We provide temporary overhead watch at events, building sites and plants. We need a tethered multirotor observation drone that our own workshop will assemble and our crews will fly from the ground stations we already own.

1. Volume is 50 a year. We aim for €15,000 each in parts and labour, without the ground station.
2. It must hold position up to 80 m above the station, day and night, in rain. At that height the tether pulls down with up to 15 N, its own weight included.
3. The station delivers 400 V DC at up to 5 A, with data on the same two conductors, to a plug for an M20 panel socket. The tether breaks at 1,500 N, and the aircraft's anchorage must survive that.
4. It carries up to 2 kg of payload. The standard one weighs 1.2 kg: a day camera with 30x zoom, a 640 x 512 thermal camera and an infrared pointer.
5. The camera turns without end, looks from 20 degrees above level to straight down, moves at 120 degrees/s, and holds its picture within 150 microradians.
6. Crews change the payload in the field with one hand tool.
7. Take-off mass with the standard camera is 9.7 kg at most.
8. Ready to fly, it fits a pad 2.0 m square and is no more than 600 mm high.
9. With the payload off, it packs down without tools. The body goes into a case 450 x 500 x 350 mm inside, and no other piece is longer than 800 mm.
10. If tether power fails, it has at least two minutes of flight to land. If one motor fails, it lands under control. If everything fails, it comes down at 7 m/s or less.
11. It survives landings at 3 g on rough ground.

## Design

**What the tether can feed**

1. *Power sets the rotor size.* I expect about 11.15 kg with the standard camera and 11.95 kg with 2 kg of payload. The heavier case needs (11.95 × 9.81 + 15) / 6 = 22 N from each of six rotors. A 516 mm propeller sweeps 0.209 m², so the ideal power is 22^1.5 / √(2 × 1.2 × 0.209) = 146 W. With assumed efficiencies of 0.6 for the propeller and 0.8 for the drive, six take about 1,830 W. Electronics add about 90 W. The station gives 2,000 W, or about 1,900 W after the converter.

2. *Six rotors, not four.* With four, one dead motor leaves three that cannot balance the aircraft. With six, the opposite rotor is throttled back and four carry 33 N each, against about 61 N at the motor's peak torque of 1.9 N m. They take about 2,240 W, and the battery supplies what the converter cannot.

3. *Wide-set arm roots.* The corner arms start at x ±148, y ±130 and stand 20 degrees off the fore-and-aft line. This leaves the nose free for the battery and the tail for cooling air. The rotors still form a nearly regular hexagon, with at least 41 mm between blade circles in plan. They hang under the arms, so their wake does not strike the tubes.

4. *Direct motors.* In hover a rotor needs about 243 W at its shaft. At an estimated 3,400 rpm that is 0.68 N m, and 1.02 N m with one motor out, against 1.27 N m rated. No reducer is needed.

**Arms that come off by hand**

5. *Plug-off arms, not hinged ones.* An arm reaches 696 mm from the body. Folded alongside, it would overhang the 500 mm case.

6. *A truss at the root.* My design thrust of 70 N gives 70 × 378 = 26,460 N mm at the body. A bare 34 mm flange would prise its collar with 26,460 / 17 = 1,560 N. A truss foot 61.5 mm above the tube's axis cuts this to 430 N. To stay shut, the collar then needs about 0.2 × 36 × 430 = 3,100 N mm. Fingers must be shown to give that, or it needs wings. The sleeve's spigot centres the arm.

7. *Carbon tube, 28 × 26.* Beyond the truss the lever is 178 mm: 70 × 178 / 553 mm³ = 23 MPa. The motor's aluminium saddle clamps round it. The connectors of the two hands stand half a turn apart, so an arm mates only where its direction of rotation belongs.

**Holding the tether and the parachute**

8. *Posts between two decks.* Each arm screws on to a socket in a milled 6061 post. The decks share the arm's moment as 26,460 / 116.8 = 227 N. Carbon decks would be lighter, but the cost aim decides for 1.2 mm aluminium sheet. The upper deck is flanged against buckling.

9. *A keel for the tether.* A 25 × 35 × 1.5 box spans 347 mm between the side posts' screws. At 1,500 N its centre sees 1,500 × 347 / 4 = 130,000 N mm. With the eye's 9 mm hole taken out, that is 105 MPa, against about 240 MPa at yield. An M6 eye would be proofed to exactly 1,500 N, and only for a straight pull. The M8 eye is proofed to 2,800 N, and to 2,000 N at 45 degrees. At that slant the tether levers 1,061 × 48 = 50,900 N mm on to the foot of the eye's 20 mm wide spacer. The nut, tightened to 13 N m on thread-locker, clamps with about 8,000 N, so the spacer tips only at (8,000 - 1,061) × 10 = 69,400 N mm. But tightening by torque can leave 30% less, and 5,600 N lets it tip at 45,400 N mm: its foot must be wider. The eye hangs 20 mm below the belly, so a slanting tether meets the hoop at 22 degrees, before it can reach the camera.

10. *A 6 m² parachute.* At a drag coefficient of 0.9 the fall is √(2 × 117 / (1.2 × 0.9 × 6)) = 6.0 m/s. Opening at 15 m/s gives 810 N of dynamic pressure on the canopy. With 1.3 for drag and shock, each of two bridle eyes takes about 530 N. I design for 550 N, and the eyes are proofed to 1,200 N. Magnets hold the lid, so the launcher can throw it off.

**A steady picture from one arm**

11. *Direct drives.* A gear with 0.1 degree of play would lose 1,745 microradians. Reaching 120 degrees/s in 0.1 s takes about 0.05 N m for a 1.2 kg ball of 70 mm radius; each motor gives 0.25 N m. A 50 N knock on the ball levers about 230 N on to the pan drive's output bearing, which is rated at 2.9 kN. A hollow shaft with a 13 mm bore passes the leads, and a slip ring makes pan endless.

12. *A one-sided yoke.* A fork would be stiffer, but its second arm would take the left of the ball, where the pointer sits. Ribs in ring, yoke and cradle limit the sag. Three silicone dampers carry the gimbal on a plate that comes off with six screws and one plug.

**Battery, heat and landing**

13. *A 22.2 V, 5 Ah pack.* It holds 111 Wh; two minutes at 1.92 kW take 64 Wh. It slides out through the nose once the cap is off and the strap undone, and its plug isolates it.

14. *Cooling from below.* Two 40 mm fans in the belly blow through the converter's fins. The air leaves by tail louvres and slots in the side pylons.

15. *Four splayed legs.* With the standard camera, 3 g gives 11.15 × 29.4 / 4 = 82 N a foot; I design for 85 N. A 20 × 18 carbon tube then sees 85 × 218 / 270 mm³ = 69 MPa. A rubber ring is the spring.

**Making 50 a year**

- Shells, trusses, leg sockets and gimbal bodies: PA12, sintered. This needs no moulds, which serves the cost aim, and allows closed hollows if the powder can get out.
- Decks, plates and hoop: laser-cut aluminium; 5052 where it is bent.
- Posts, leg blocks, saddles and heat sinks: 6061, milled.
- Arm sockets, sleeves, collars and drive parts: 6061, turned, with each drive part's bearing seats cut in one chucking.
- Keel and foot bars: sawn and drilled in jigs.
- Bought: motors, propellers, controllers, carbon tubes, converter, battery, parachute, avionics, cameras and bearings.

**Leads**

- The tether feeds the converter, and the converter the power board. Each arm has its own 60 A fuse.
- Arm leads run inside tube and truss, bedded in silicone at the tube's slots.
- The gimbal's harness has a loop of slack, so the camera can be lowered to its plug.

**Assembly and service**

1. Join posts, duct, keel and leg blocks to the lower deck.
2. Build the gimbal on its plate and set it aside.
3. Fit the loaded belly plate, tether eye, side shells and arm sockets.
4. Fit the equipment deck, then the power board, and plug it up from above.
5. Add nose, tail, the upper deck with its avionics, leg sockets and roof.
6. Slide in the battery and close the cap.
7. Plug in legs and arms; screw on the payload, then the hoop.

For service, the roof lifts off once the parachute's lid, the bridle's tape and two eyes, eight screws and the antenna's lead are undone.

**Check against the brief**

- Cost: not costed. Mould-free shells, sheet-metal decks, one arm design used six times and bought camera blocks serve it.
- 80 m: to be tested with the standard camera, missed with 2 kg. The standard camera needs about 1,760 W of 1,900 W. With 2 kg the need is about 1,920 W, so there is no margin and the battery may slowly drain.
- Rain: to be tested.
- Night: satellite positioning needs no daylight, but the green flashing light that EU rules require is missing and must be added.
- Cameras and pointer: met, with 30x zoom, 640 x 512 and 850 nm. Their gimbal's weight has yet to be summed against 1.2 kg.
- Station's voltage, data line and M20 socket: met.
- Tether anchorage: to be proof-pulled, straight and at 45 degrees. By their sums, keel and eye have reserve, but the eye's spacer has to be widened first.
- Pan and tilt: the travel is met, but a clear view is missed. The hoop stands partly before both lenses when the camera looks level to one side, and hides part of the thermal picture when it faces ahead and looks straight down. It also crosses the view steeply down to the rear. The legs and the tether cross it too, and to the rear the belly hides from the day camera all above about atan(58 / 292) = 11 degrees. Speed: to be tested.
- 150 microradians: to be tested. The yoke's first vibration is estimated at only 14 Hz, which limits the drives' control. The error that remains has to be worked out before release, and the yoke stiffened if it is too large.
- Payload change: met with one hex key, after two thumb screws free the hoop.
- Mass: missed, at about 11.15 kg against 9.7 kg. Aluminium decks and nylon shells are the price of the cost aim, but they make up only about 0.5 kg of the 1.45 kg too much.
- Pad and height: met, at 1,752 × about 1,580 mm and 544 mm.
- Packing: met in size; whether fingers tighten the arms' collars enough is to be tested. The body is about 401 × 423 × 280 mm, and an arm with its peg about 706 mm.
- Two minutes on battery, one motor out, 6.0 m/s under the parachute: to be tested. The legs are not sized for a parachute landing.
- 3 g landing: missed on rough ground, where two feet may take the whole load. With 2 kg of payload each then sees 176 N, against my 85 N. Even on four feet that payload gives 88 N, slightly over.
- The guard tips protect the blades only at the arms' ends, not between them. The blades reach 0.82 m from the aircraft's middle, so crews fence a square of 6 m round the pad, with four weighted posts and 26 m of rope, which must still join the parts list. The autopilot has yet to be set to take a start only from the station, which stands outside the fence.

**To be done next**

The model that follows lacks all of this. All four items hold up its release, the third until the buyer agrees.

1. Take out 1.45 kg, first with carbon decks and lighter shells, and cost it. Carbon for the decks and the belly plate saves about 0.27 kg, and shells of 1 mm about 0.24 kg. The other 0.95 kg or so has to be found in the trusses and the bought units. With 2 kg of payload a rotor then lifts 19.7 N, and the need falls to 1,830 × (19.7 / 22)^1.5 + 90 = 1,640 W.
2. Size the legs for landing on two feet, 11.95 × 29.4 / 2 = 176 N each, and drop-test them. The tube would see 176 × 218 / 270 = 142 MPa; the nylon sockets, their screws and the feet have to be worked out for the same load.
3. Ask the buyer whether crews may turn the whole aircraft to move hoop, legs, tether and belly out of view, and accept a thermal picture partly hidden straight down.
4. Widen the foot of the eye's spacer to 24 mm, so that it tips only at (5,600 - 1,061) × 12 = 54,500 N mm. Add the green light and the fence, set the autopilot's start, work out the picture's remaining error, and test the collars by hand.

design.py (build123d, millimetres) builds the pieces and their assembly, and ends with product, the parts list, where each made piece names the folder of its shop programs. Its other words: bodies: what moves as one, the first standing still; joins: how the copies of a body hold; joints: a tree, each at 0 in the pose drawn; holds_by: the pair that keeps a setting, or hand, or load; stops: copies that meet at the end of a range; cables: drawn only; order: each copy with the way it comes from, and how far; show: about six seconds of the product at work; yearly: how many are made in a year; spec: the ratings, loads, sizes and flows of such a product; drives: what moves each axis; tools: tool points with their payload; balances: it walks, flies, swims or balances. Part 1 of 4:

FILE: design.py
"""Tethered six-rotor observation drone with a two-axis camera ball."""

import functools
import math

from build123d import *


# ---- Layout: two side arms point straight out, four corner arms stand off the fore-and-aft line
ROOT_Z = 411  # tube axis at the root faces
SIDE_ROOT_X = 180
CORNER_ROOT = (148, 130)
CORNER_ANGLE = 70  # from +x
RISE = 5
MOTOR_AT = 378  # along the tube, from the root face
BALL_AT = (0, -87, 258)

WALL = 1.5
RIM = 5  # flange at the panels' upper and lower edges
BELLY_Z, CREASE_Z, NOSE_Z, EAVES_Z, TOP_Z = 321, 353, 400, 480, 543
CHIN_Y = 207
NOSE_LEVELS = [  # z, chin y, cheek corner (out, across) and its foot (across) on the corner root face, bulge
    (BELLY_Z, CHIN_Y - 2, (3, 41), 36, 0), (CREASE_Z, CHIN_Y, (9, 35), 30, 0.5),
    (NOSE_Z, CHIN_Y, (7, 37), 30.4, 6), (EAVES_Z, CHIN_Y - 2, (4, 41), 31, 0.5)]
LAP = 44  # the root face runs on behind the nose
CHEEK_LAND = 1  # the cheeks end on the root faces in a land, since a feather edge doesn't sinter
PYLON_HALF, PYLON_LOW = 28, 21
WAIST = [(150, 54), (150, 42), (157, 32), (SIDE_ROOT_X, PYLON_HALF)]
WAIST_LOW = [(138, 50), (136, 42), (136, 32), (138, 26)]
ROOF_R, ROOF_SEAM, ROOF_RIB = 305, 40, 9
ROOF_LAY = 27  # the roofs lie across the printer's corner
SHOULDER_ALONG = [(0, 485), (-75, 518), (-150, 539)]  # out from the corner root face, z
SHOULDER_ACROSS = [(118, 540), (143, 528), (156, 513), (SIDE_ROOT_X, 485)]
BOSS_D, CAP_FACE_D, CAP_H, CAP_BORE, BOSS_FLOOR = 123, 109, 7, 100, 2.5
CAP_SEAL, CAP_GROOVE = (106, 114, 4), 2.7  # closed-cell EPDM sponge, 35 kPa at 25%: bore, outside, free thickness
LUGS, LUG_W, LUG_OUT, LUG_T, CAP_TURN = (30, 150, 270), 10, 1.8, 2, 20  # the cap's bayonet
CAP_DETENT, CAP_FLOAT = 0.4, 0.6  # a ridge behind each lug, and the room to press the cap in over it
HATCH = [(33, -177), (91, -140), (62, -54)]
HATCH_SCREWS = [(s * x, y) for x, y in ((57, -154), (79, -124), (62, -76)) for s in (1, -1)]
SEAM = 0.5
GASKET = (10, 3, 2)  # foam tape of hatch and parachute lid: from the hatch's edge, free size, depth of its rebate
ROOF_SCREW, ROOF_FLOOR, ROOF_PEG = (-8, 20), 4, (35, -173.5)
ROOF_HOLE = 3.6  # ISO 273 coarse for M3, since both hole patterns are sintered
DISC_Y, DISC_Z, DISC_D, DISC_FLANGE_D, DISC_H, DISC_SCREW_R = -47, 536, 74, 80, 8, 31
CHUTE_Y, CHUTE_D, CHUTE_H, LID_D, CHUTE_SCREW_R = 80, 104, 118, 142, 40
CHUTE_PORT, GUIDE_Z, LID_SEAL_D = 106, 503, 109  # the roof's opening, the lower end of its guide tube, its seal's bore
FINGER_D, FINGER_AT, FINGER_Z = 22, 156, 495  # a scoop under the lid's lowest edge, which also drains its seat
MAGNET_R, MAGNET_D, MAGNET_H, MAGNET_SINK, MAGNET_FLANK = 64, 6, 2, 3, 35
STROP_D, STROP_ANGLE, PILLAR_H, PILLAR_STUD, EYE_WELL = 2, -10, 12, 8, 16.5  # the parachute's bridle
SIDE_BOSS, NOSE_BOSS = (129, 19), (56, 166)
TAIL_VENTS, CHEEK_ANGLE = [(x, -186, z) for x in (-50, 50) for z in (372, 382, 392, 402)], 26.5
LOUVRE, LOUVRE_SLOT, LOUVRE_SLOPE = (60, 15, 1), (54, 20, 4.5), 35
PYLON_VENT, PYLON_SEAM = (163, 458, 6, 28), (0.6, 0.4)  # x, z, width, height; the seam under it: width, depth

SHEET = 1.2
KEEL_L, KEEL_W, KEEL_H, KEEL_WALL, KEEL_BEVEL = 356, 25, 35, 1.5, 55
KEEL_WINDOWS, KEEL_WINDOW_D, EYE_HOLE, EYE_L = (35, 65, 95, 125), 18, 9, 70
EYE_DROP = 20  # the tether hangs so low that it meets the hoop at 22 degrees, and would reach the ball only at 28
LOWER_Z = BELLY_Z + KEEL_H
UPPER_Z = 474
FOLD_R = SHEET  # inside the decks' flanges
DECK_END, DECK_SIDE, DECK_TAB, DECK_BEAMS = (96, 141), (141, 22, 106), 12, (15, -71)  # the upper deck's edges and cross beams
EDGE_FLANGE, BEAM_FLANGE = 11, 14
SPACER_H = 30
TRAY_Z = LOWER_Z + SHEET + SPACER_H
POST_W, POST_T, POST_WEB, POST_FOOT_W = 40, 10, 1.2, 28
POST_LOW, POST_HIGH = LOWER_Z + SHEET - ROOT_Z, UPPER_Z - ROOT_Z
POST_POCKETS = [(18.5, 49, POST_W - 4), (-40, -19.5, POST_FOOT_W - 4)]  # z from, z to, width
POST_SCREW, POST_TAP = (-WALL - POST_T / 2, 6.5), 12
PEG_Z, PEG_D, PEG_L, PEG_SLOT = 58, 5, 20, (6.4, 5.2)  # the spigot centres an arm; one peg in a slot only sets its roll
PEG_PORT = 8  # in the shell
SKIN_SCREW_Y = 15
BLOCK_W, BLOCK_L, BLOCK_FLOOR, BLOCK_SINK = 36, 27, 6, 8
SPACERS = [(s * x, y) for x, y in ((45, -150), (66, -22), (66, 100)) for s in (1, -1)]
GIMBAL_HOLE_D, PAYLOAD_R, DAMPER_PORT = 118, 69, 21
PAYLOAD_LOBE, PAYLOAD_SCREW = [(55, 29), (75, 23), (84, 10.5)], (71, 17.5)  # along each damper's line, and across
CLINCH = {3: (4.2, 6.3, 1.5), 4: (5.4, 7.9, 2)}  # self-clinching nuts: shank, body, height
CONVERTER_SIZE, CONVERTER_Y, CONVERTER_SCREWS = (104, 90, 62), 64, (80, 66)
COVER_SIZE, COVER_SCREWS = (126, 102), (117, 68)
FAN_AT, FAN_S, FAN_T, FAN_P, FAN_BORE, FAN_HUB = (21, 142), 40, 20, 32, 37.4, 22  # 40 mm fan, holes on 32
GUARD_H = 5
DUCT_W, DUCT_WALL, DUCT_TOP, DUCT_SCREW = 84, 1.2, 384, (46, 116)
INLET_AT, SHROUD_D, SHROUD_H = (78, 127), (34, 40), 56
SHROUD_FLOOR, SHROUD_EAR, SHROUD_TURN, SHROUD_FLANGE = 38, 23.5, 130, 2  # the socket's face lies level with the mouth
SERVICE_AT, STOP_AT = (-72, 132), (100, 70)
PANEL_PARTS = {"inlet": (20, 25, 18, 20, 15), "service": (16, 20, 12, 14, 10), "stop": (16, 19, 3, 24, 12), "payload": (8, 11, 8, 6, 5.5)}  # thread, flange, front, back, bore
BATTERY_SIZE, BATTERY_Y, STRAP_Y, STRAP_W, STRAP_T = (50, 155, 48), -114, -179, 20, 1.2
BATTERY_FRONT, BATTERY_BACK = BATTERY_Y - BATTERY_SIZE[1] / 2, BATTERY_Y + BATTERY_SIZE[1] / 2
RAIL_Y, RAIL_H, LIP_H, BATTERY_TIP = (-132, -68), 9, 5.6, 1.8  # bent up from the deck; the pack tips so many degrees over the lip
POCKET_L, POCKET_PLAY, POCKET_FLARE, POCKET_SCREW = 28, (0.6, 0.8, 1.2), (7, 2), (31, -47)
BATTERY_PLUG = (28, 11, 16)
POWER_SIZE, POWER_Y, POWER_SCREWS, STANDOFF_L, POWER_T = (224, 58), -4, (132, 48), 8, 2
ARM_PLUGS = [(106, 0), (106, 19), (-106, 19), (-106, 0), (-106, -19), (106, -19)]  # on the power board
PLUG_PITCH, MAIN_PITCH, SIGNAL_X = 7.2, 11, 78  # XT60, XT90
HEADERS = {"converter": (0, 21), "battery": (0, -22), "fans": (-54, 24), "stop": (-43, 24), "modem": (-35, 24), "computer": (30, 25), "pilot": (39, 24), "radio": (53, 24),
           "gimbal": (-53, -24), "gauge": (24.5, -24), "reserve": (39, -24), "video": (54.5, -24), "right arms": (65, 0), "left arms": (-65, 0)}
PILOT_AT, PILOT_SIZE, PILOT_PAD = (0, -112), (80, 46, 20), 4
UNITS = {  # on the upper deck: place, size
    "Computer": ((0, -38), (85, 56, 18)), "Tether modem": ((-113, -32), (40, 56, 16)), "Video encoder": ((113, -32), (40, 56, 16)),
    "Emergency radio": ((68, -12), (26, 44, 12)), "Manual radio": ((-68, -12), (26, 44, 12))}
DECK_PORTS, PORT_D = [(66, -104), (-66, -104)], 16

# ---- Arm: x runs out from the root face, z up from the tube's axis there
TUBE_D, TUBE_BORE, TUBE_FROM, TUBE_TO = 28, 26, 24, 664
GLUE = 0.3  # play of bonded seats in sintered pieces
TUBE_SLOTS, SLOT_W = [(81, 20), (136, 28), (MOTOR_AT - 11, 16)], 10  # lead slots: place, length
DOWEL_D, DOWEL_HOLE, DOWEL_L, SLEEVE_DOWEL = 3, 3.1, 6, 61  # dowels clock sleeve, truss and saddle on the tube
TRUSS_DOWEL, SADDLE_DOWEL, SADDLE_DOWEL_L = (156, -17.5), 23.75, 8
TRUSS = [(0, 50), (0, 73), (37, 91), (198, 34), (168, -5), (0, -57), (0, -31), (138, 9), (146, 21), (34, 62)]
TRUSS_HALF, TRUSS_TAPER, TRUSS_WALL = 28, (0.036, 0.025), 1.4  # half width at the lower foot; its loss outward and upward
TRUSS_RIB, TRUSS_SEAT, POWDER_HOLE = 0.9, (135, 200), (11, 12)  # the tube's seat: from, to; powder holes: diameter, across
CHANNEL_L, NOSE_SLOT = 128, (164, 24, 7)  # along the lower member: its open length; a slot's place, length and width
TRUSS_BRACES = [((34, 62), (37, 91)), ((92, 41), (100, 69))]  # ribs across the upper member
PAD_L, PAD_H, PAD_FROM = 5.6, 9, 14  # for the heat sink's screws
SINK_AT, SINK_L, SINK_W, SINK_T, SINK_SCREWS = 68, 68, 42, 1.5, (56, 35)
PIN, PIN_PITCH, PIN_H, PIN_COUNT = 2, 5, 7, (14, 6)
ESC_SIZE = (68, 27, 9)
TIP_AT = 660
TIP = [(-3, -19.5), (-39, -3), (-1, 19.5), (36, -7.5), (14, -92), (10, -92)]
TIP_THROAT = (8, -46)
TIP_HALF, TIP_TAPER = 16.5, (0.07, -0.075)
TIP_LIP = 2  # a chamfer blunts the socket's slanting lips and leads the tube in
SEAT_AT, SEAT_D, SOCKET_THREAD, COLLAR_THREAD, FINE_PITCH = -3.3, 36.1, 30, 36, 1.5
INSERT_D, SPIGOT_D, SOCKET_END, MATE_AT = 25, 30, 19, 9
KEY_W, KEY_H, KEY_R, OUTLET_BACK, PLUG_BACK, OUTLET_KEY = 3, 2, 14.3, -18, 23, -13.3  # the inserts' lugs and ends, along the arm
CONTACT_Y, SIGNAL_R, GUIDE_PIN = 6, 7, (4, 12.5, 7.5)  # guide pin: diameter, length, radius
CARRIER_D, CARRIER_T, CARRIER_SCREWS, CARRIER_TAP = 34, 3, [(14.5, 13), (-14.5, -15)], 7.5
SOCKET_OUT = [(14.2, -13), (15, -12.2), (15, -5.7), (13.9, -5.7), (13.9, SEAT_AT), (18, SEAT_AT), (18, 4), (16.9, 4), (16.9, 7), (18, 7), (18, 18.2), (17.2, SOCKET_END)]
SOCKET_IN = [(15.6, SOCKET_END), (SPIGOT_D / 2, 17.8), (SPIGOT_D / 2, 4), (14, 4), (14, 0), (INSERT_D / 2, 0), (INSERT_D / 2, -13)]
SPANNER_HOLE = (3, 2.2, 1.6)  # diameter, depth, place
SLEEVE_OUT = [(14.45, 9), (14.95, 9.8), (14.95, 12), (13.8, 12), (13.8, 14), (14.95, 14), (14.95, SOCKET_END), (17, SOCKET_END), (17, 22), (15.3, 22), (15.3, 69.7), (15, 70)]
SLEEVE_IN = [(14.5, 70), (14.1, 69.2), (14.1, TUBE_FROM), (INSERT_D / 2, TUBE_FROM), (INSERT_D / 2, 9)]
SLEEVE_SEAL = (27.6, 1.5, 13)  # bore, cord, place
COLLAR_RING = (33.8, 2, 5.6)  # in the thread's relief, squeezed 10% and fitted with silicone grease; its drag keeps the collar from shaking loose
COLLAR_OUT = [(20, 3.6), (20.5, 4.1), (20.5, 24), (19.5, 25)]
COLLAR_IN = [(15.5, 25), (15.5, 22), (18.3, 22), (18.3, 18), (18, 18), (18, 7.5), (18.7, 7.5), (18.7, 4.4), (19.1, 3.6)]
FLUTES, FLUTE_D, FLUTE_DEEP, FLUTE_L = 8, 10, 0.9, 10
SADDLE_L, SADDLE_W, SADDLE_R, SADDLE_LOW, SADDLE_HIGH = 56, 44, 8, 19, 17
SADDLE_SPLIT = 0.1  # tightened to 0.5 N m on thread-locker; if overtightened, the halves meet before the tube is crushed
SADDLE_POCKETS, SADDLE_FLOOR, SADDLE_ROOF = [(34, 40, 3.5), (39, 26, 3.5)], 3, 1.2
CLAMP_SCREWS, CLAMP_SEAT, CLAMP_TAP = (43, 35.6), 8, 11
MOTOR_PCD, LEAD_HOLE = 30, (-11, 10)  # motor base: four M3 on a 30 circle
MOTOR_D, MOTOR_H, MOTOR_SHAFT, MOTOR_BEARINGS = 66, 41, 6, (3.5, 28)
HUB_H, HUB_PLATE, HUB_SCREW_R, BLADE_PIVOT, TANG_HALF = 6, 1.5, 6, 19, 7
BLADE = [  # 516 x 185 propeller: radius, chord, blade angle, thickness
    (33, 12, 2, 2.2), (48, 30, 19, 3.6), (74, 48, 22, 4.4), (112, 47, 15, 3.8), (160, 37, 10.5, 2.9),
    (210, 27, 8, 2), (243, 17, 7, 1.3), (258, 7, 6.5, 0.8)]
ROTOR_ANGLES = [28, 23, -32, -32, -41, 25]  # the blades off each arm's line
HANDS = [-1, 1] * 3  # neighbours turn against each other; 1 is clockwise from above
FOLD = 90

# ---- Legs: in the corner arms' planes
LEG_MOUTH, LEG_LEAN, LEG_D, LEG_BORE, LEG_IN, LEG_OUT = (27, 297), 39, 20, 18, 32, 328
LEG_FLANGE, LEG_FLANGE_T, LEG_BOSS, LEG_TOP_Z = (32, 37), 3.5, 25.4, 349
LEG_FRONT_SCREW, LEG_UNDER_SCREW = (13.5, 343), (-22, 13)
LEG_MOUTH_W, LEG_MOUTH_L, LEG_BLEND = 29.3, 11, 32
BUTTON_AT, BUTTON_D, BUTTON_DISH, BUTTON_WALL = 20, 8, 15, 1.2
FOOT_X, RING_D, RING_BORE, RING_L, FOOT_WALL, FOOT_SLEEVE = 245, 38, 30, 48, 3.5, (26, 30)
FOOT_SCREW_Y, FOOT_SEAT, BAR_D, BAR_L = 18, 26, 8, 46
HOOP_Y, HOOP_R, HOOP_W, HOOP_LOW, HOOP_FOOT, HOOP_BEND = -55, 84.5, 25, 166, 25, 2
HOOP_SCREW_X, CLAMP_SIZE = 99, (24, 33, 11)

# ---- Camera gimbal: from the ball's centre
BALL_R, BALL_WALL, BALL_CUT, MOUTH_R, YOKE_FROM, YOKE_TO, WEB = 70, 1.6, 30, 61.2, 31, 49.5, 2.5
DAY, THERMAL, LASER = (-15, 4, 43, -58), (-17, -47, 24, -30), (-56, 0, 15, -27)  # x, z, window, its y
GLASS = 2
DAY_SIZE, CORE_SIZE = (46, 84, 54), (21, 22, 21)
SHELF_T, CRADLE_SCREW_R, CRADLE_ANGLES = 3, 55, (-20, 100, 220)
BALL_SEAL = (118, 2.5, 27.2)  # a greased silicone O-ring of 50 Shore A round the cradle: bore, cord, x
SEAL_GROOVE, SEAL_RIM, MOUTH_LEAD = (3.3, 1.9), (57.9, 24.4), (1.4, 0.7)  # width, depth below the mouth; inner radius, x; length, rise
LEAD_WAY, LEAD_SEAL = 10, (1.2, 11, 13)  # the cameras' lead leaves the cradle through a slit plug, which the hole squeezes shut: bore, body, collar
CAMERA_SCREWS = {"day": [(-31, 26), (0, 26)], "core": [(-23, -1), (-11, -1)], "gyro": [(-23, 19), (-8, 19)]}
GYRO_AT, GYRO_SIZE, GYRO_PAD, GYRO_SINK = (-15.5, 19), (22, 16, 5), 2, 2.5
BREATHER = (-53, 20, 4)  # x, z, diameter
COVER_SPOTS = [(s * y, z) for y, z in ((41, 0), (22, -35), (11, 45)) for s in (1, -1)]
FAIRING = [(0, 28, 63.5), (36, 61, 17)]  # x, z, radius
NECK, NECK_SCREW, RING_WEB = (13, 24), (37.5, 7.5), 3.5
RIB, HAUNCH_W = 2.5, 32  # ribs in pan ring, yoke and cradle, and a haunch under the ring, keep the cameras level on their one arm
RING_RIB, YOKE_RIB = ((44, 12), (-8, 30.5), 7), ((8, 57), 14, 5.5)  # from, to, height; from, heights at the neck and at the cover's boss
PAN_AT, TILT_AT, TILT_RANGE = 74.5, 13, (-20, 90)
DRUM_R, RING_Z, DRUM_Z, LID_T = 47, (63, 82.5), (83.3, 123), 2
LID_SCREW_R, GIMBAL_BOARD, BOARD_T, DRUM_PORT = 42, (37, 117, 32), 1.6, (150, 116.5)  # board: radius, z, screws' radius; port: angle, z
GIMBAL_SOCKETS = {"harness": (-25, -12), "slip ring": (3, 10), "tilt motor": (-9, 8), "pan motor": (-29.5, 7.5), "pan encoder": (27.5, -10)}  # all on top
DAMPER_R, DAMPER_ANGLES, DAMPER_H, ROD_Z, ROD_D, STEM_D, STEM_FLAT = 84, (30, 150, 270), 19, 105, 7, 11, 8
ROD_L = DAMPER_R - STEM_FLAT / 2 - DRUM_R
STEM_H, STEM_EYE = 29, BALL_AT[2] + ROD_Z - BELLY_Z + SHEET - DAMPER_H

# ---- Direct drive of both camera axes, z from the shaft's output face
DRIVE_H, DRIVE_FLANGE, DRIVE_PCD, OUTPUT_PCD, SHAFT_BORE, READER_SCREW_R, OUTPUT_TAP = 34, 65, 58, 21.5, 13, 19, 9
STATOR_Z, BIG_BEARING_Z, SMALL_BEARING_Z, CAP_Z = 15, 2.5, 26, 30.5
ENCODER_Z, READER_Z, LEAD_PORT = 34.5, 37.8, (-20.5, 5)
HOUSING_OUT = [(22.5, 1), (23, 1.5), (23, 7), (26.5, 9.5), (26.5, 25.5), (32.5, 25.5), (32.5, 30.2), (32.2, CAP_Z)]
HOUSING_IN = [(25.4, CAP_Z), (25.02, 29.8), (25.02, STATOR_Z), (24, STATOR_Z), (24, 10), (21.4, 10), (21.01, 9.5), (21.01, BIG_BEARING_Z), (19.5, BIG_BEARING_Z), (19.5, 1)]
DRIVE_CAP_OUT = [(24.6, 28), (24.99, 28.5), (24.99, CAP_Z), (32.5, CAP_Z), (32.5, 33.7), (32.2, DRIVE_H)]
DRIVE_CAP_IN = [(11, DRIVE_H), (11, 32.4), (13.01, 32.4), (13.01, 28.4), (13.4, 28)]
SHAFT_OUT = [(14.5, 0), (14.985, 0.5), (14.985, 9.5), (16.2, 9.5), (16.2, 11), (14, 11), (14, 13), (12.98, 13), (12.98, 24.6), (12.6, 25), (9.7, 25), (9.7, SMALL_BEARING_Z), (8.485, SMALL_BEARING_Z), (8.485, ENCODER_Z), (7.99, ENCODER_Z), (7.99, 36.6), (7.6, 37)]
SLIP_L, SLIP_BUSH = 22, (5, 22.3, 4)  # the slip ring's case; its bush: bore, distance under the board, length

UP, DOWN = (Align.CENTER, Align.CENTER, Align.MIN), (Align.CENTER, Align.CENTER, Align.MAX)
FLIP = Rot(180, 0, 0)
SIDES = (1, -1)


# ======================================================================== places and common features
def sin(degrees):
    return math.sin(math.radians(degrees))


def cos(degrees):
    return math.cos(math.radians(degrees))


def polar(radius, angles):
    return [(radius * cos(a), radius * sin(a)) for a in angles]


def grid(size, at=(0, 0)):
    return [(at[0] + i * size[0] / 2, at[1] + j * size[1] / 2) for i in SIDES for j in SIDES]


def facing(point, way):
    """A place at point whose z runs along way."""
    return Location(Plane(origin=point, z_dir=way))


def spot(place, *point):
    return (place * Pos(*point)).position


def corner(out, across):
    """A plan point given from the rear right root face; across counts toward the centre line."""
    return (CORNER_ROOT[0] + out * cos(CORNER_ANGLE) - across * sin(CORNER_ANGLE), CORNER_ROOT[1] + out * sin(CORNER_ANGLE) + across * cos(CORNER_ANGLE))


def both_ends(rear):
    """The rear half of a plan outline, then its front half."""
    return [*rear, *((x, -y) for x, y in reversed(rear) if y)]


def both_sides(right):
    return [*right, *((-x, y) for x, y in reversed(right) if x)]


def inset(points, by):
    """A polygon with each edge moved inward; by is one distance, or one for each edge."""
    n = len(points)
    by = by if isinstance(by, list) else [by] * n
    edges = list(zip(points, points[1:] + points[:1]))
    turn = math.copysign(1, sum(a[0] * b[1] - b[0] * a[1] for a, b in edges))
    lines = []
    for (a, b), d in zip(edges, by):
        nx, ny = (turn * v / math.dist(a, b) for v in (a[1] - b[1], b[0] - a[0]))
        lines.append((nx, ny, nx * a[0] + ny * a[1] + d))
    return [((c * q - r * b) / (a * q - p * b), (a * r - p * c) / (a * q - p * b)) for (a, b, c), (p, q, r) in zip(lines[-1:] + lines, lines)]


def flat(points, z=0, plane=Plane.XY):
    return plane.offset(z) * Face(Wire.make_polygon(points))


def prism(points, z0, z1, plane=Plane.XY):
    return Solid.extrude(flat(points, z0, plane), plane.z_dir * (z1 - z0))


def sink(d, depth, places):
    """Holes that go down from each place."""
    with Locations(*places):
        Cylinder(d / 2, depth, align=DOWN, mode=Mode.SUBTRACT)


def boss(d, depth, places):
    """Round bosses that go down from each place."""
    with Locations(*places):
        Cylinder(d / 2, depth, align=DOWN)


def at_z(points, z):
    return [Pos(x, y, z) for x, y in points]


def from_below(points, z):
    return [Pos(x, y, z) * FLIP for x, y in points]


def lifted(places, by):
    return [place * Pos(0, 0, by) for place in places]


def spun(profile):
    """The section (radius, z) turned about z."""
    revolve(flat(profile, plane=Plane.XZ), Axis.Z)


def on_roof(x, y, below=0):
    """A place on the roof's dome, square to it."""
    way = Vector(x, y, math.sqrt(ROOF_R ** 2 - x * x - y * y)).normalized()
    return facing(Vector(0, 0, TOP_Z - ROOF_R) + way * (ROOF_R - below), way)


ROOTS = [Pos(x, y, ROOT_Z) * Rot(0, 0, angle) for x, y, angle in (
    (SIDE_ROOT_X, 0, 0), (*CORNER_ROOT, CORNER_ANGLE), (-CORNER_ROOT[0], CORNER_ROOT[1], 180 - CORNER_ANGLE),
    (-SIDE_ROOT_X, 0, 180), (-CORNER_ROOT[0], -CORNER_ROOT[1], 180 + CORNER_ANGLE), (CORNER_ROOT[0], -CORNER_ROOT[1], -CORNER_ANGLE))]
CORNERS = [ROOTS[k] * Pos(0, 0, -ROOT_Z) for k in (1, 2, 4, 5)]  # on the floor under each corner root
ALONG = Rot(0, -RISE, 0)  # x along the tube
AXIAL = ALONG * Rot(0, 90, 0)  # z along the tube
PEG = Pos(0, 0, PEG_Z) * AXIAL
SKIN_SCREWS = [Pos(0, s * SKIN_SCREW_Y, PEG_Z) * Rot(0, 90, 0) for s in SIDES]
POST_SCREWS = [(POST_SCREW[0], s * POST_SCREW[1]) for s in SIDES]
CARRIER_SEATS = [Pos(-WALL - POST_T, y, z) * Rot(0, -90, 0) for y, z in CARRIER_SCREWS]
SLEEVE_DOWELS = [ALONG * Pos(SLEEVE_DOWEL, s * SLEEVE_OUT[-2][0], 0) * Rot(90 * s, 0, 0) for s in SIDES]  # dowels: z into the tube
TRUSS_DOWEL_AT = ALONG * Pos(TRUSS_DOWEL[0], 0, TRUSS_DOWEL[1])
BRIDLE_EYE = ROOTS[0] * Pos(*POST_SCREWS[1], POST_HIGH + SHEET + PILLAR_H)
STRUT_SLOPE = math.degrees(math.atan2(TRUSS[4][1] - TRUSS[5][1], TRUSS[4][0]))
STRUT = Pos(0, 0, TRUSS[5][1]) * Rot(0, -STRUT_SLOPE, 0)  # the underside of the truss's lower member
SINK = STRUT * Pos(SINK_AT, 0, 0)
SADDLE = ALONG * Pos(MOTOR_AT, 0, 0)
SADDLE_DOWEL_AT = SADDLE * Pos(SADDLE_DOWEL, 0, -SADDLE_LOW)
MOTOR = SADDLE * Pos(0, 0, -SADDLE_LOW) * FLIP
MOTOR_SCREWS = polar(MOTOR_PCD / 2, (45, 135, 225, 315))
HUB_SCREWS = [(0, s * HUB_SCREW_R) for s in SIDES]
TIP_PLACE = Pos(TIP_AT, 0, TIP_AT * math.tan(math.radians(RISE)))
LEG = Pos(LEG_MOUTH[0], 0, LEG_MOUTH[1]) * Rot(0, -LEG_LEAN, 0)  # at the socket's mouth, z up the leg
FOOT = Pos(FOOT_X, 0, RING_D / 2)
LEG_FRONT_SCREWS = [Pos(0, s * LEG_FRONT_SCREW[0], LEG_FRONT_SCREW[1]) * Rot(0, 90, 0) for s in SIDES]
LEG_UNDER_SCREWS = [(LEG_UNDER_SCREW[0], s * LEG_UNDER_SCREW[1]) for s in SIDES]
UNDER_Z = BELLY_Z - SHEET
ROOF_SCREWS = [ROOTS[k] * Pos(ROOF_SCREW[0], s * ROOF_SCREW[1], EAVES_Z - ROOT_Z) for k, s in ((0, 1), (0, -1), (1, -1), (5, 1))]
ROOF_PEGS = [Pos(s * ROOF_PEG[0], ROOF_PEG[1], EAVES_Z) for s in SIDES]
KEEL_SCREWS = grid((2 * (SIDE_ROOT_X + POST_SCREW[0]), 2 * POST_SCREW[1]))
SHELL_SCREWS = grid((2 * SIDE_BOSS[0], 2 * SIDE_BOSS[1])) + grid((2 * NOSE_BOSS[0], 2 * NOSE_BOSS[1]))
FANS = [(s * FAN_AT[0], FAN_AT[1]) for s in SIDES]
FAN_SCREWS = [(s * (FAN_AT[0] + FAN_P / 2), FAN_AT[1] + t * FAN_P / 2) for s in SIDES for t in SIDES]
DUCT_SCREWS = [(s * DUCT_SCREW[0], DUCT_SCREW[1]) for s in SIDES]
HOOP_SCREWS = [(s * HOOP_SCREW_X, HOOP_Y) for s in SIDES]
DAMPERS = [(x, y + BALL_AT[1]) for x, y in polar(DAMPER_R, DAMPER_ANGLES)]
PAYLOAD_SCREWS = [(x, y + BALL_AT[1]) for a in DAMPER_ANGLES for s in SIDES for x, y, z in [spot(Rot(0, 0, a), PAYLOAD_SCREW[0], s * PAYLOAD_SCREW[1])]]
SHROUD_EARS = polar(SHROUD_EAR, (SHROUD_TURN, SHROUD_TURN + 180))
SHROUD_SCREWS = [(INLET_AT[0] + x, INLET_AT[1] + y) for x, y in SHROUD_EARS]
POCKET_SCREWS = [(s * POCKET_SCREW[0], POCKET_SCREW[1]) for s in SIDES]
CHUTE_SCREWS = [(x, y + CHUTE_Y) for x, y in polar(CHUTE_SCREW_R, (45, 135, 225, 315))]
DISC_SCREWS = [(x, y + DISC_Y) for x, y in polar(DISC_SCREW_R, (90, 210, 330))]
MAGNETS = [(x, y + CHUTE_Y) for x, y in polar(MAGNET_R, (30, 150, 270))]
UNIT_SCREWS = [(x + s * (size[0] / 2 - 5), y + s * (size[1] / 2 - 5)) for (x, y), size in UNITS.values() for s in SIDES]
NOSE_FRONT = Pos(0, -CHIN_Y, NOSE_Z) * Rot(90, 0, 0)  # z out of the nose
BALL = Pos(*BALL_AT)
SIDEWAYS = Rot(0, 90, 0)  # z toward +x
PAN_DRIVE, TILT_DRIVE = Pos(0, 0, PAN_AT), Pos(TILT_AT, 0, 0) * SIDEWAYS
DRIVE_SCREWS = polar(DRIVE_PCD / 2, (45, 135, 225, 315))
OUTPUT_SCREWS = polar(OUTPUT_PCD / 2, (45, 135, 225, 315))
READER_SCREWS = polar(READER_SCREW_R, (90, 270))
NECK_SCREWS = [(NECK_SCREW[0], s * NECK_SCREW[1]) for s in SIDES]
LID_SCREWS = polar(LID_SCREW_R, [a + 60 for a in DAMPER_ANGLES])
PAYLOAD_SOCKET = Rot(0, 0, DRUM_PORT[0]) * Pos(DRUM_R + 1, 0, DRUM_PORT[1]) * SIDEWAYS
GIMBAL_BOARD_SCREWS = polar(GIMBAL_BOARD[2], (0, 90, 180, 270))
SLIP_SCREWS = polar(9.5, (0, 180))
RODS = [Rot(0, 0, a) * Pos(DRUM_R, 0, ROD_Z) * SIDEWAYS for a in DAMPER_ANGLES]
SHELF_Z, CORE_TOP = DAY[1] - DAY_SIZE[2] / 2, THERMAL[1] + CORE_SIZE[2] / 2
GYRO_TOP = SHELF_Z - SHELF_T - GYRO_PAD


def on_side(x, points):
    """Places on the plane x that face +x, from (y, z)."""
    return [Pos(x, y, z) * SIDEWAYS for y, z in points]


def aperture(window):
    """The outer face of one of the ball's windows, z looking out."""
    return Pos(window[0], window[3], window[1]) * Rot(90, 0, 0)


def plan_of(places, points):
    return [tuple(spot(place, x, y))[:2] for place in places for x, y in points]


# ======================================================================== shell
def side_plan(low=False, lap=LAP):
    return both_ends([corner(0, lap), corner(0, -PYLON_LOW if low else -PYLON_HALF), *(WAIST_LOW if low else WAIST)])


def side_room(by, low=False):
    plan = side_plan(low)
    return inset(plan, [by] * (len(plan) - 1) + [-1])


def make_side_shell():
    """Two corner pylons and the side pylon between them."""
    roots = [ROOTS[k] for k in (0, 1, 5)]
    with BuildPart() as shell:
        loft([flat(side_plan(low=True), BELLY_Z), flat(side_plan(), CREASE_Z)], ruled=True)
        add(prism(side_plan(), CREASE_Z, EAVES_Z))
        loft([flat(side_room(WALL, low=True), BELLY_Z + 2), flat(side_room(WALL), CREASE_Z + 1)], ruled=True, mode=Mode.SUBTRACT)
        add(prism(side_room(WALL), CREASE_Z + 1, EAVES_Z - 2), mode=Mode.SUBTRACT)
        add(prism(side_room(RIM - 1), EAVES_Z - 3, EAVES_Z), mode=Mode.SUBTRACT)
        add(prism(side_room(RIM, low=True), BELLY_Z, BELLY_Z + 3), mode=Mode.SUBTRACT)
        with Locations(*[CORNERS[k] * Pos(-WALL, s * (LAP - BLOCK_W / 2) / 2, BELLY_Z) for k, s in ((0, 1), (3, -1))]):  # the rim stops at the leg blocks
            Box(BLOCK_L + 2, LAP + BLOCK_W / 2 + 2, 3, align=(Align.MAX, Align.CENTER, Align.MIN), mode=Mode.SUBTRACT)
        screws = from_below([p for p in SHELL_SCREWS[:4] if p[0] > 0], BELLY_Z)
        boss(11, 8, screws)
        sink(4, 8, screws)
        with Locations(*[screw * Pos(1.2, 0, 0) for screw in ROOF_SCREWS]):  # lugs for the roof
            Box(12, 14, 4.4, align=DOWN)
        sink(4, 5, ROOF_SCREWS)
        with Locations(*[root * Pos(-WALL, 0, EAVES_Z - ROOT_Z) for root in roots]):  # the upper deck lifts out past the rim
            Box(RIM, 2 * DECK_TAB + 2, 3, align=(Align.MAX, Align.CENTER, Align.MAX), mode=Mode.SUBTRACT)
        sink(SEAT_D + 1, 10, [root * AXIAL * Pos(0, 0, 4) for root in roots])
        sink(PEG_PORT, 6, [root * PEG * Pos(0, 0, 2) for root in roots])
        sink(3.4, 3, [root * screw for root in roots for screw in SKIN_SCREWS])
        sink(4.5, 3, [CORNERS[k] * screw for k in (0, 3) for screw in LEG_FRONT_SCREWS])
        with BuildSketch(Plane.XZ):  # cooling air leaves by both cheeks of the side pylon
            with Locations(PYLON_VENT[:2]):
                SlotOverall(PYLON_VENT[3], PYLON_VENT[2], rotation=90)
        extrude(amount=WAIST[1][1], both=True, mode=Mode.SUBTRACT)
        with BuildSketch(Plane.XY.offset(PYLON_VENT[1] - PYLON_VENT[3] / 2)):  # a seam runs from each vent to the waist
            Rectangle(2 * PYLON_VENT[0], 2 * WAIST[0][1])
            add(flat(side_room(PYLON_SEAM[1])), mode=Mode.SUBTRACT)
        extrude(amount=PYLON_SEAM[0], mode=Mode.SUBTRACT)
    return shell.part


def nose_plan(level, by=0):
    """The nose at one level, a V with bulging cheeks; with by, the room inside."""
    z, chin, cheek, foot, bulge = level
    (x, y), short = corner(*cheek), 2 * by
    tip, x = (0, by / cos(27) - chin, z), x - short
    end = (x, by / cos(27) - y - short / 2, z)
    back = [(u, -v, z) for u, v in (corner(CHEEK_LAND, foot), corner(0, foot), corner(0, LAP + 1))] if not by else [(x, -120, z)]
    crown = (x / 2 + bulge * sin(27), (tip[1] + end[1]) / 2 - bulge * cos(27), z)
    left = lambda p: (-p[0], p[1], z)
    cheeks = [Edge.make_three_point_arc(left(end), left(crown), tip), Edge.make_three_point_arc(tip, crown, end)] if bulge else [Edge.make_line(left(end), tip), Edge.make_line(tip, end)]
    rest = [end, *back, *map(left, reversed(back)), left(end)]
    return Face(Wire([*cheeks, *(Edge.make_line(a, b) for a, b in zip(rest, rest[1:]))]))


def dome(below=0):
    return Pos(0, 0, TOP_Z - ROOF_R) * Rot(0, 90, 0) * Solid.make_sphere(ROOF_R - below)


@functools.cache
def nose_body(by=0):
    with BuildPart() as body:
        loft([nose_plan(level, by) for level in NOSE_LEVELS[1:]])
        add(dome(by), mode=Mode.INTERSECT)
        loft([nose_plan(NOSE_LEVELS[0], by), nose_plan((*NOSE_LEVELS[1][:4], 0), by)], ruled=True)
        if by:
            with Locations((0, -CHIN_Y / 2, BELLY_Z + 2)):
                Box(2 * CHIN_Y, 2 * CHIN_Y, EAVES_Z - BELLY_Z - 4, align=UP, mode=Mode.INTERSECT)
    return body.part


def end_features():
    """What nose and tail share: the open rims and the bosses for the belly screws."""
    sink(340, 3, [Pos(0, 0, EAVES_Z)])
    sink(4.6, 3, ROOF_PEGS)
    add(prism(both_sides([(0, 10 - CHIN_Y), (98, -146), (98, -120)]), BELLY_Z, BELLY_Z + 3), mode=Mode.SUBTRACT)
    screws = from_below([p for p in SHELL_SCREWS[4:] if p[1] < 0], BELLY_Z)
    boss(13, 8, screws)
    sink(4, 8, screws)


def make_nose_shell():
    with BuildPart() as nose:
        add(nose_body())
        boss(BOSS_D, 40, [NOSE_FRONT * Pos(0, 0, 0.5)])
        add(nose_body(WALL), mode=Mode.SUBTRACT)
        boss(BOSS_D - 1, BOSS_FLOOR, [NOSE_FRONT * Pos(0, 0, 0.5)])
        sink(BOSS_D - 2 * WALL, 45, [NOSE_FRONT * Pos(0, 0, 0.5 - BOSS_FLOOR)])
        for angle in LUGS:
            floor = NOSE_FRONT * Rot(0, 0, angle) * Pos(0, 0, 0.5 - BOSS_FLOOR)
            boss(3, LUG_T + 0.5, [floor * Pos(CAP_BORE / 2 + 2, -LUG_W / 2 - 1.7, 0.5)])  # stops the lug
            boss(4 * CAP_DETENT, 4, [floor * Pos(CAP_BORE / 2 + 3, LUG_W / 2 + 1, CAP_DETENT) * SIDEWAYS])  # the lug clicks over it
            with Locations(floor * Rot(0, 0, CAP_TURN) * Pos(CAP_BORE / 2 - 1, 0, 0)):  # lets it in
                Box(2 * (LUG_OUT + 1.3), LUG_W + 1, 3 * BOSS_FLOOR, mode=Mode.SUBTRACT)
        sink(CAP_BORE, 10, [NOSE_FRONT * Pos(0, 0, 1)])  # the battery comes out this way
        end_features()
    return nose.part


def make_tail_shell():
    """Like the nose, with louvres that shed rain in place of the cap"""
    vents = [Pos(x, y, z) * Rot(0, 0, math.copysign(CHEEK_ANGLE, x)) * Rot(LOUVRE_SLOPE, 0, 0) for x, y, z in TAIL_VENTS]
    with BuildPart() as tail:
        add(nose_body())
        add(nose_body(WALL), mode=Mode.SUBTRACT)
        end_features()
        with Locations(*vents):
            Box(*LOUVRE_SLOT, mode=Mode.SUBTRACT)
        with Locations(*lifted(vents, LOUVRE_SLOT[2] / 2 - 0.2)):
            Box(*LOUVRE, align=UP)
    return tail.part


def make_nose_cap():
    """A bayonet; its squeezed seal keeps the lugs behind their ridges."""
    rim, spigot, (inner, outer) = BOSS_D / 2 - 0.5, CAP_BORE / 2 - 0.3, (CAP_SEAL[0] / 2 - 0.3, CAP_SEAL[1] / 2 + 0.3)
    with BuildPart() as cap:
        with BuildSketch(Plane.XZ):
            with BuildLine():
                Polyline((CAP_FACE_D / 2, CAP_H), (rim, 1.5), (rim, CAP_FLOAT), (outer, CAP_FLOAT), (outer, CAP_GROOVE), (inner, CAP_GROOVE), (inner, CAP_FLOAT), (spigot, CAP_FLOAT),
                         (spigot, -BOSS_FLOOR - LUG_T), (spigot - 1.4, -BOSS_FLOOR - LUG_T), (spigot - 1.4, CAP_H - WALL), (0, CAP_H + 1.5 - WALL), (0, CAP_H + 1.5))
                TangentArc((0, CAP_H + 1.5), (CAP_FACE_D / 2, CAP_H), tangent=(1, 0))
            make_face()
        revolve(axis=Axis.Z)
        half, low = LUG_W / 2, -BOSS_FLOOR - LUG_T
        for angle in LUGS:  # each with a ramp on the side that leads
            with BuildSketch(Plane.YZ.rotated((0, 0, angle)).offset(CAP_BORE / 2 + LUG_OUT)):
                Polygon((-half, low), (half, low), (half, -BOSS_FLOOR), (3 - half, -BOSS_FLOOR), (-half, low + 1), align=None)
            extrude(amount=-3)
    return cap.part


def make_cap_seal():
    return make_ring(*CAP_SEAL)


def seam_point():
    """Where the roof's seam with the shoulder crosses y = 0."""
    return (corner(-corner(0, ROOF_SEAM)[1] / sin(CORNER_ANGLE), ROOF_SEAM)[0], 0)


def shoulder_body(plan, by):
    (a, za), (b, zb), (c, zc) = [(x, z - by * 1.08) for x, z in SHOULDER_ALONG]
    across = [(x - by * k, z - by * (1 - k / 2)) for (x, z), k in zip(SHOULDER_ACROSS, (0, 0.6, 0.75, 0.75))]
    with BuildPart() as body:
        add(prism(plan, EAVES_Z + 2 * (by == WALL), TOP_Z))
        for place in (CORNERS[0], CORNERS[3]):
            with BuildSketch(Plane(place * Rot(90, 0, 0))):
                with BuildLine():
                    ThreePointArc((a, za), (b, zb), (c, zc))
                    Polyline((c, zc), (-400, zc), (-400, EAVES_Z - 30), (10, EAVES_Z - 30), (10, za - 5), (a, za))
                make_face()
            extrude(amount=300, both=True, mode=Mode.INTERSECT)
        with BuildSketch(Plane.XZ):
            with BuildLine():
                ThreePointArc(*across[:3])
                Polyline(across[2], (across[3][0] + 6, across[3][1] - 7), (200, EAVES_Z - 30), (0, EAVES_Z - 30), (0, across[0][1]), across[0])
            make_face()
        extrude(amount=200, both=True, mode=Mode.INTERSECT)
    return body.part


def make_shoulder():
    """The roof over the three pylons of one side; its four sunk screws let the whole roof off, and a bridle eye stands in its well"""
    plan = [*side_plan(lap=ROOF_SEAM), seam_point()]
    with BuildPart() as bosses:
        boss(10, 30, lifted(ROOF_SCREWS, 30))
        boss(EYE_WELL + 2 * WALL, 32, [BRIDLE_EYE * Pos(0, 0, 30)])
        add(shoulder_body(plan, 0.5), mode=Mode.INTERSECT)
    with BuildPart() as shoulder:
        add(shoulder_body(plan, 0))
        add(shoulder_body(inset(plan, WALL), WALL), mode=Mode.SUBTRACT)
        add(shoulder_body(inset(plan, [RIM - 1] * (len(plan) - 2) + [-1, -1]), ROOF_RIB), mode=Mode.SUBTRACT)
        add(prism(inset(plan, [RIM + 8] * (len(plan) - 2) + [WALL + 0.5] * 2), EAVES_Z, EAVES_Z + 2.5), mode=Mode.SUBTRACT)
        add(bosses.part)
        sink(ROOF_HOLE, ROOF_FLOOR, lifted(ROOF_SCREWS, ROOF_FLOOR))
        sink(6.6, 30, lifted(ROOF_SCREWS, ROOF_FLOOR + 30))
        sink(EYE_WELL, 30, [BRIDLE_EYE * Pos(0, 0, 29.8)])
        sink(8.8, PILLAR_H, [BRIDLE_EYE])
    return shoulder.part


@functools.cache
def roof_half():
    """The front half of the dome, with a rib along its seams."""
    right = [(0, -NOSE_LEVELS[-1][1]), *((x, -y) for x, y in (corner(*NOSE_LEVELS[-1][2]), corner(0, ROOF_SEAM), seam_point()))]
    plan = both_sides(right)
    with BuildPart() as roof:
        add(prism(plan, EAVES_Z, TOP_Z + 1))
        add(dome(), mode=Mode.INTERSECT)
        add(prism(inset(plan, [-1, 2, 2, 2, 2, 2, -1]), EAVES_Z + 1.5, TOP_Z) & dome(WALL), mode=Mode.SUBTRACT)
        add(dome(ROOF_RIB), mode=Mode.SUBTRACT)
        boss(4, 4.5, lifted(ROOF_PEGS, 0.5))  # hold the top of nose and tail
    return roof.part


def hatch_zone(by, top, bottom):
    """What lies under the hatch's outline, moved in by so much, between two depths of the dome."""
    with BuildPart() as zone:
        add(prism(inset(both_sides(HATCH), by), EAVES_Z + 0.5, TOP_Z + 5))
        sink(DISC_FLANGE_D + 6 + 2 * by, 80, [Pos(0, DISC_Y, TOP_Z + 5)])
        add(dome(top), mode=Mode.INTERSECT)
        add(dome(bottom), mode=Mode.SUBTRACT)
    return zone.part


def laid_for_printing(roof):
    with BuildPart() as laid:
        add(roof, rotation=(ROOF_LAY, 0, 0))
    return laid.part

def make_front_roof():
    seat = Pos(0, DISC_Y, DISC_Z)
    with BuildPart() as roof:
        add(roof_half())
        add(hatch_zone(-3, 1, 2 * WALL + 0.2))  # ledge
        add(hatch_zone(GASKET[0] - 1.7, 1.2, WALL + GASKET[2] + 1.2))
        boss(9, 7, [on_roof(x, y, WALL + 0.2) for x, y in HATCH_SCREWS])
        add(hatch_zone(-SEAM / 2, -2, WALL), mode=Mode.SUBTRACT)
        add(hatch_zone(GASKET[0] - 0.3, -1, WALL + GASKET[2]), mode=Mode.SUBTRACT)
        add(hatch_zone(GASKET[0] + GASKET[1] + 0.5, -2, 12), mode=Mode.SUBTRACT)
        sink(4, 6.5, [on_roof(x, y, WALL - 0.5) for x, y in HATCH_SCREWS])
        add(seat * Pos(0, 0, -2) * Solid.make_cylinder(DISC_FLANGE_D / 2 + 2, 12) & dome(0.5))
        boss(DISC_D - 2, 12, [seat])  # the antenna's plinth
        sink(DISC_FLANGE_D + 0.6, 12, [seat * Pos(0, 0, 12)])
        sink(DISC_D - 2 - 2 * WALL, 14, [seat * Pos(0, 0, -2)])
        sink(2.6, 3, at_z(DISC_SCREWS, DISC_Z))
        sink(8, 3, [seat])
    return laid_for_printing(roof.part)


def make_hatch():
    with BuildPart() as hatch:
        add(hatch_zone(SEAM / 2, 0, WALL))
        sink(3.4, 4, [on_roof(x, y, -1) for x, y in HATCH_SCREWS])
    return hatch.part


def make_hatch_gasket():
    floor = WALL + GASKET[2]
    with BuildPart() as gasket:
        add(hatch_zone(GASKET[0], floor - GASKET[1], floor))
        add(hatch_zone(GASKET[0] + GASKET[1], -2, 12), mode=Mode.SUBTRACT)
    return gasket.part


def make_antenna_cover():
    r = DISC_D / 2
    with BuildPart() as cover:
        spun([(0, DISC_H), (r - 1, DISC_H), (r, DISC_H - 1), (r, 2), (DISC_FLANGE_D / 2, 2), (DISC_FLANGE_D / 2, 0), (r - WALL, 0), (r - WALL, DISC_H - WALL), (0, DISC_H - WALL)])
        screws = from_below([(x, y - DISC_Y) for x, y in DISC_SCREWS], 0)
        boss(9, DISC_H - 1, screws)
        sink(1.7, 6, screws)
    return cover.part


def lid_zone(d, top, bottom):
    with BuildPart() as zone:
        boss(d, 60, [Pos(0, -CHUTE_Y, TOP_Z + 5)])
        add(dome(top), mode=Mode.INTERSECT)
        add(dome(bottom), mode=Mode.SUBTRACT)
    return zone.part


MAGNET_SEATS = [on_roof(-x, -y, MAGNET_SINK) for x, y in MAGNETS]  # the rear roof is built facing forward


def magnet_cones(d, lift, mode):
    """Flared, so that the lid tips out of its seat whichever edge rises first."""
    with Locations(*lifted(MAGNET_SEATS, lift)):
        Cone(d / 2, d / 2 + 2 * math.tan(math.radians(MAGNET_FLANK)), 2, align=UP, mode=mode)


def make_rear_roof():
    """With the parachute's opening, a guide tube down to its can, and a way under the lid for each strop"""
    floor, finger = WALL + GASKET[2], Pos(0, -FINGER_AT, TOP_Z)
    with BuildPart() as under:
        boss(CHUTE_PORT + 2.4, TOP_Z - GUIDE_Z, [Pos(0, -CHUTE_Y, TOP_Z)])
        boss(FINGER_D + 2 * WALL, TOP_Z - FINGER_Z + WALL, [finger])
        boss(MAGNET_D + 7, MAGNET_H + 4.2, lifted(MAGNET_SEATS, 3))
        add(dome(WALL / 2), mode=Mode.INTERSECT)
    ways = [Pos(0, -CHUTE_Y) * Rot(0, 0, 90 + s * (90 + STROP_ANGLE)) for s in SIDES]
    channel = lambda width, reach, top, bottom: [lid_zone(reach, top, bottom) & (place * Pos(0, -width / 2, EAVES_Z) * Solid.make_box(LID_D, width, 80)) for place in ways]
    with BuildPart() as roof:
        add(roof_half())
        add(lid_zone(LID_D + 4, 1, 2 * WALL + 0.2))  # ledge
        add(lid_zone(LID_SEAL_D + 2 * GASKET[1] + 3, 1.2, floor + 1.2))
        add(channel(STROP_D + 3, LID_D + 20, 0.9, floor + 1.9))
        add(under.part)
        add(lid_zone(LID_D + SEAM, -2, WALL), mode=Mode.SUBTRACT)
        add(lid_zone(LID_SEAL_D + 2 * GASKET[1] + 0.6, -1, floor) - lid_zone(LID_SEAL_D - 0.6, -2, 12), mode=Mode.SUBTRACT)
        add(channel(STROP_D + 0.6, LID_D + 17, -3, floor + 0.7), mode=Mode.SUBTRACT)
        sink(CHUTE_PORT, TOP_Z - EAVES_Z, [Pos(0, -CHUTE_Y, TOP_Z)])
        sink(FINGER_D, TOP_Z - FINGER_Z, [finger])
        magnet_cones(MAGNET_D + 2.8, 0, Mode.SUBTRACT)
        sink(MAGNET_D + GLUE, MAGNET_H, MAGNET_SEATS)
    return laid_for_printing(roof.part)


def make_lid_gasket():
    floor = WALL + GASKET[2]
    with BuildPart() as gasket:
        add(lid_zone(LID_SEAL_D + 2 * GASKET[1], floor - GASKET[1], floor))
        add(lid_zone(LID_SEAL_D, -2, 12), mode=Mode.SUBTRACT)
    return gasket.part


def make_parachute_lid():
    """Held by magnets, so that the launcher can throw it off"""
    with BuildPart() as lid:
        add(lid_zone(LID_D - SEAM, 0, WALL))
        magnet_cones(MAGNET_D + 2, 0.2, Mode.ADD)
        sink(MAGNET_D + GLUE, MAGNET_H, lifted(MAGNET_SEATS, MAGNET_H))
    return lid.part


# ======================================================================== frame
def belly_plan():
    quarter = [(0, NOSE_LEVELS[0][1]), corner(*NOSE_LEVELS[0][2]), corner(0, NOSE_LEVELS[0][3]), corner(0, -PYLON_LOW), *WAIST_LOW]
    return both_sides(both_ends(quarter))


def deck_plan(end, lap=POST_W / 2):
    face, half = -WALL - 0.4, POST_W / 2
    return both_sides(both_ends([*end, corner(face, lap), corner(face, -half), (142, 56), (142, 30), (SIDE_ROOT_X + face, half)]))


def plate(outline, holes, windows=(), slots=()):
    """A flat piece of sheet: holes are (diameter, places), windows polygons, slots rounded bars from a point at an angle."""
    with BuildPart() as sheet:
        with BuildSketch() as shape:
            add(flat(outline))
            fillet(shape.vertices(), 3)
            for window in windows:
                with BuildSketch(mode=Mode.SUBTRACT) as opening:
                    add(flat(window))
                    fillet(opening.vertices(), 4)
            for d, places in holes:
                with Locations(*places):
                    Circle(d / 2, mode=Mode.SUBTRACT)
            for (x, y), angle, length, width in slots:
                with Locations((x + length / 2 * cos(angle), y + length / 2 * sin(angle))):
                    SlotCenterToCenter(length, width, rotation=angle, mode=Mode.SUBTRACT)
        extrude(amount=SHEET)
    return sheet.part


def rectangle(size, at=(0, 0)):
    a, b, c, d = grid(size, at)
    return [a, c, d, b]


def flanged(blank, flanges):
    """A sheet with flanges (from, to, height) along its edges; the sheet lies to their left, and a negative height hangs down."""
    with BuildPart() as sheet:
        add(blank)
        for a, b, height in flanges:
            along, up, out = Vector(*b) - Vector(*a), math.copysign(1, height), FOLD_R + SHEET
            across = along.normalized().cross(Vector(0, 0, 1))
            with BuildSketch(Plane((*a, SHEET * (up < 0)), across, across.cross(Vector(0, 0, up)))):
                with Locations((0, out)):
                    Circle(out)
                    Circle(FOLD_R, mode=Mode.SUBTRACT)
                Rectangle(out, out, align=Align.MIN, mode=Mode.INTERSECT)
                with Locations((FOLD_R, out)):
                    Rectangle(SHEET, abs(height) - out, align=Align.MIN)
            extrude(amount=along.length, dir=along.normalized())
    return sheet.part


def make_belly_plate():
    """Its opening passes the camera's drum, rods and dampers. The edges are broken 0.25 when it is made"""
    return plate(belly_plan(), [
        (EYE_HOLE, [(0, 0)]), (GIMBAL_HOLE_D, [BALL_AT[:2]]), (FAN_BORE, FANS), (3.4, SHELL_SCREWS), (CLINCH[4][0], HOOP_SCREWS),
        (CLINCH[3][0], grid(COVER_SCREWS, (0, CONVERTER_Y)) + PAYLOAD_SCREWS + SHROUD_SCREWS),
        (4.5, plan_of(CORNERS, LEG_UNDER_SCREWS) + FAN_SCREWS), (PORT_D, [INLET_AT]), (16.2, [SERVICE_AT, STOP_AT])],
        [rectangle((CONVERTER_SIZE[0] + 2, CONVERTER_SIZE[1] + 2), (0, CONVERTER_Y))], [(BALL_AT[:2], a, DAMPER_R, DAMPER_PORT) for a in DAMPER_ANGLES])


def make_payload_plate():
    """The camera, or another payload, comes off with this plate: six screws from below and one plug. The edges are broken 0.25 when it is made"""
    with BuildPart() as sheet:
        with BuildSketch():
            Circle(PAYLOAD_R)
            with PolarLocations(0, len(DAMPER_ANGLES), DAMPER_ANGLES[0]):
                Polygon(*reversed(both_ends(PAYLOAD_LOBE)), align=None)
            with Locations(*polar(DAMPER_R, DAMPER_ANGLES)):
                Circle(DAMPER_PORT / 2)
            Circle(GIMBAL_HOLE_D / 2, mode=Mode.SUBTRACT)
        extrude(amount=SHEET)
        sink(4.5, SHEET, at_z(polar(DAMPER_R, DAMPER_ANGLES), SHEET))
        sink(3.4, SHEET, at_z([(x, y - BALL_AT[1]) for x, y in PAYLOAD_SCREWS], SHEET))
    return sheet.part


def make_lower_deck():
    """Open for the gimbal, the converter and the cooling air"""
    return plate(deck_plan([(0, 197)], LAP + 4), [
        (EYE_HOLE, [(0, 0)]), (2 * DRUM_R + 8, [BALL_AT[:2]]), (4.5, plan_of(ROOTS, POST_SCREWS)), (3.4, SPACERS), (2.6, DUCT_SCREWS)],
        [rectangle((CONVERTER_SIZE[0] + 6, CONVERTER_SIZE[1] + 6), (0, CONVERTER_Y)), both_sides([(0, 182), (92, 138), (92, 120)]),
         *([(s * x, y) for x, y in window] for s in SIDES for window in (
             [(78, 20), (128, 20), (128, 60), (136, 100), (108, 112), (78, 108)], [(98, -20), (128, -20), (128, -60), (136, -100), (92, -134), (62, -148), (64, -80), (98, -58)]))],
        [(BALL_AT[:2], a, DAMPER_R + 2, 18) for a in DAMPER_ANGLES])


UPPER_FLANGES = [
    *(((s * (DECK_END[0] - 4), s * DECK_END[1]), (s * (4 - DECK_END[0]), s * DECK_END[1]), -EDGE_FLANGE) for s in SIDES),
    *(((s * DECK_SIDE[0], s * (low + 4)), (s * DECK_SIDE[0], s * (high - 4)), -EDGE_FLANGE) for s in SIDES for low, high in (DECK_SIDE[1:], (-DECK_SIDE[2], -DECK_SIDE[1]))),
    *(((s * (DECK_SIDE[0] - 22), y), (s * (22 - DECK_SIDE[0]), y), -BEAM_FLANGE) for s, y in zip(SIDES, DECK_BEAMS))]
EQUIPMENT_FLANGES = [
    ((4 - BATTERY_SIZE[0] / 2, BATTERY_FRONT), (BATTERY_SIZE[0] / 2 - 4, BATTERY_FRONT), LIP_H),
    *(((s * BATTERY_SIZE[0] / 2, RAIL_Y[s < 0]), (s * BATTERY_SIZE[0] / 2, RAIL_Y[s > 0]), RAIL_H) for s in SIDES)]


def upper_deck_sheet():
    (x, low, high), face, (rear, front) = DECK_SIDE, -WALL - 0.4, DECK_BEAMS
    quarter = [DECK_END, corner(-8.5, DECK_TAB), corner(face, DECK_TAB), corner(face, -DECK_TAB), corner(-18, -DECK_TAB), (x, high), (x, low), (SIDE_ROOT_X - 17, DECK_TAB), (SIDE_ROOT_X + face, DECK_TAB)]
    inner, back = x - 16, CHUTE_Y + CHUTE_D / 2 + 1.5
    return plate(both_sides(both_ends(quarter)), [(4.5, plan_of(ROOTS, POST_SCREWS)), (3.4, UNIT_SCREWS), (PORT_D, DECK_PORTS)], [
        both_sides([(inner, rear), (inner, 112), (70, back)]), rectangle((2 * inner, 18), (0, front - 9)), rectangle((62, 44), UNITS["Computer"][0]), rectangle((50, 22), PILOT_AT),
        *([(s * x, y) for x, y in window] for s in SIDES for window in (
            rectangle((22, 34), UNITS["Video encoder"][0]), rectangle((12, 22), UNITS["Emergency radio"][0]), rectangle((38, 20), (68, -50)), [(82, -98), (inner, -98), (inner, -112), (82, -129)]))])


def make_upper_deck():
    """Ties the posts' heads and carries the avionics. Its flanges bear 3.3 times the 227 N with which full thrust pushes each post inward"""
    return flanged(upper_deck_sheet(), UPPER_FLANGES)


def equipment_deck_sheet():
    half = BATTERY_SIZE[0] / 2
    return plate(both_sides([(half, BATTERY_FRONT), (half, -166), (52, -157), (52, -143), (half, -136), (half, -62), (37, -53), (73, -35), (73, 26), (56, 40), (56, 70), (73, 92), (73, 107), (30, 122)]), [
        (3.4, SPACERS + CHUTE_SCREWS), (4.2, grid(POWER_SCREWS, (0, POWER_Y))), (2.6, POCKET_SCREWS), (60, [(0, CHUTE_Y)])],
        [rectangle((112, 50), (0, POWER_Y + 4)), rectangle((26, 100), (0, BATTERY_Y + 4))])
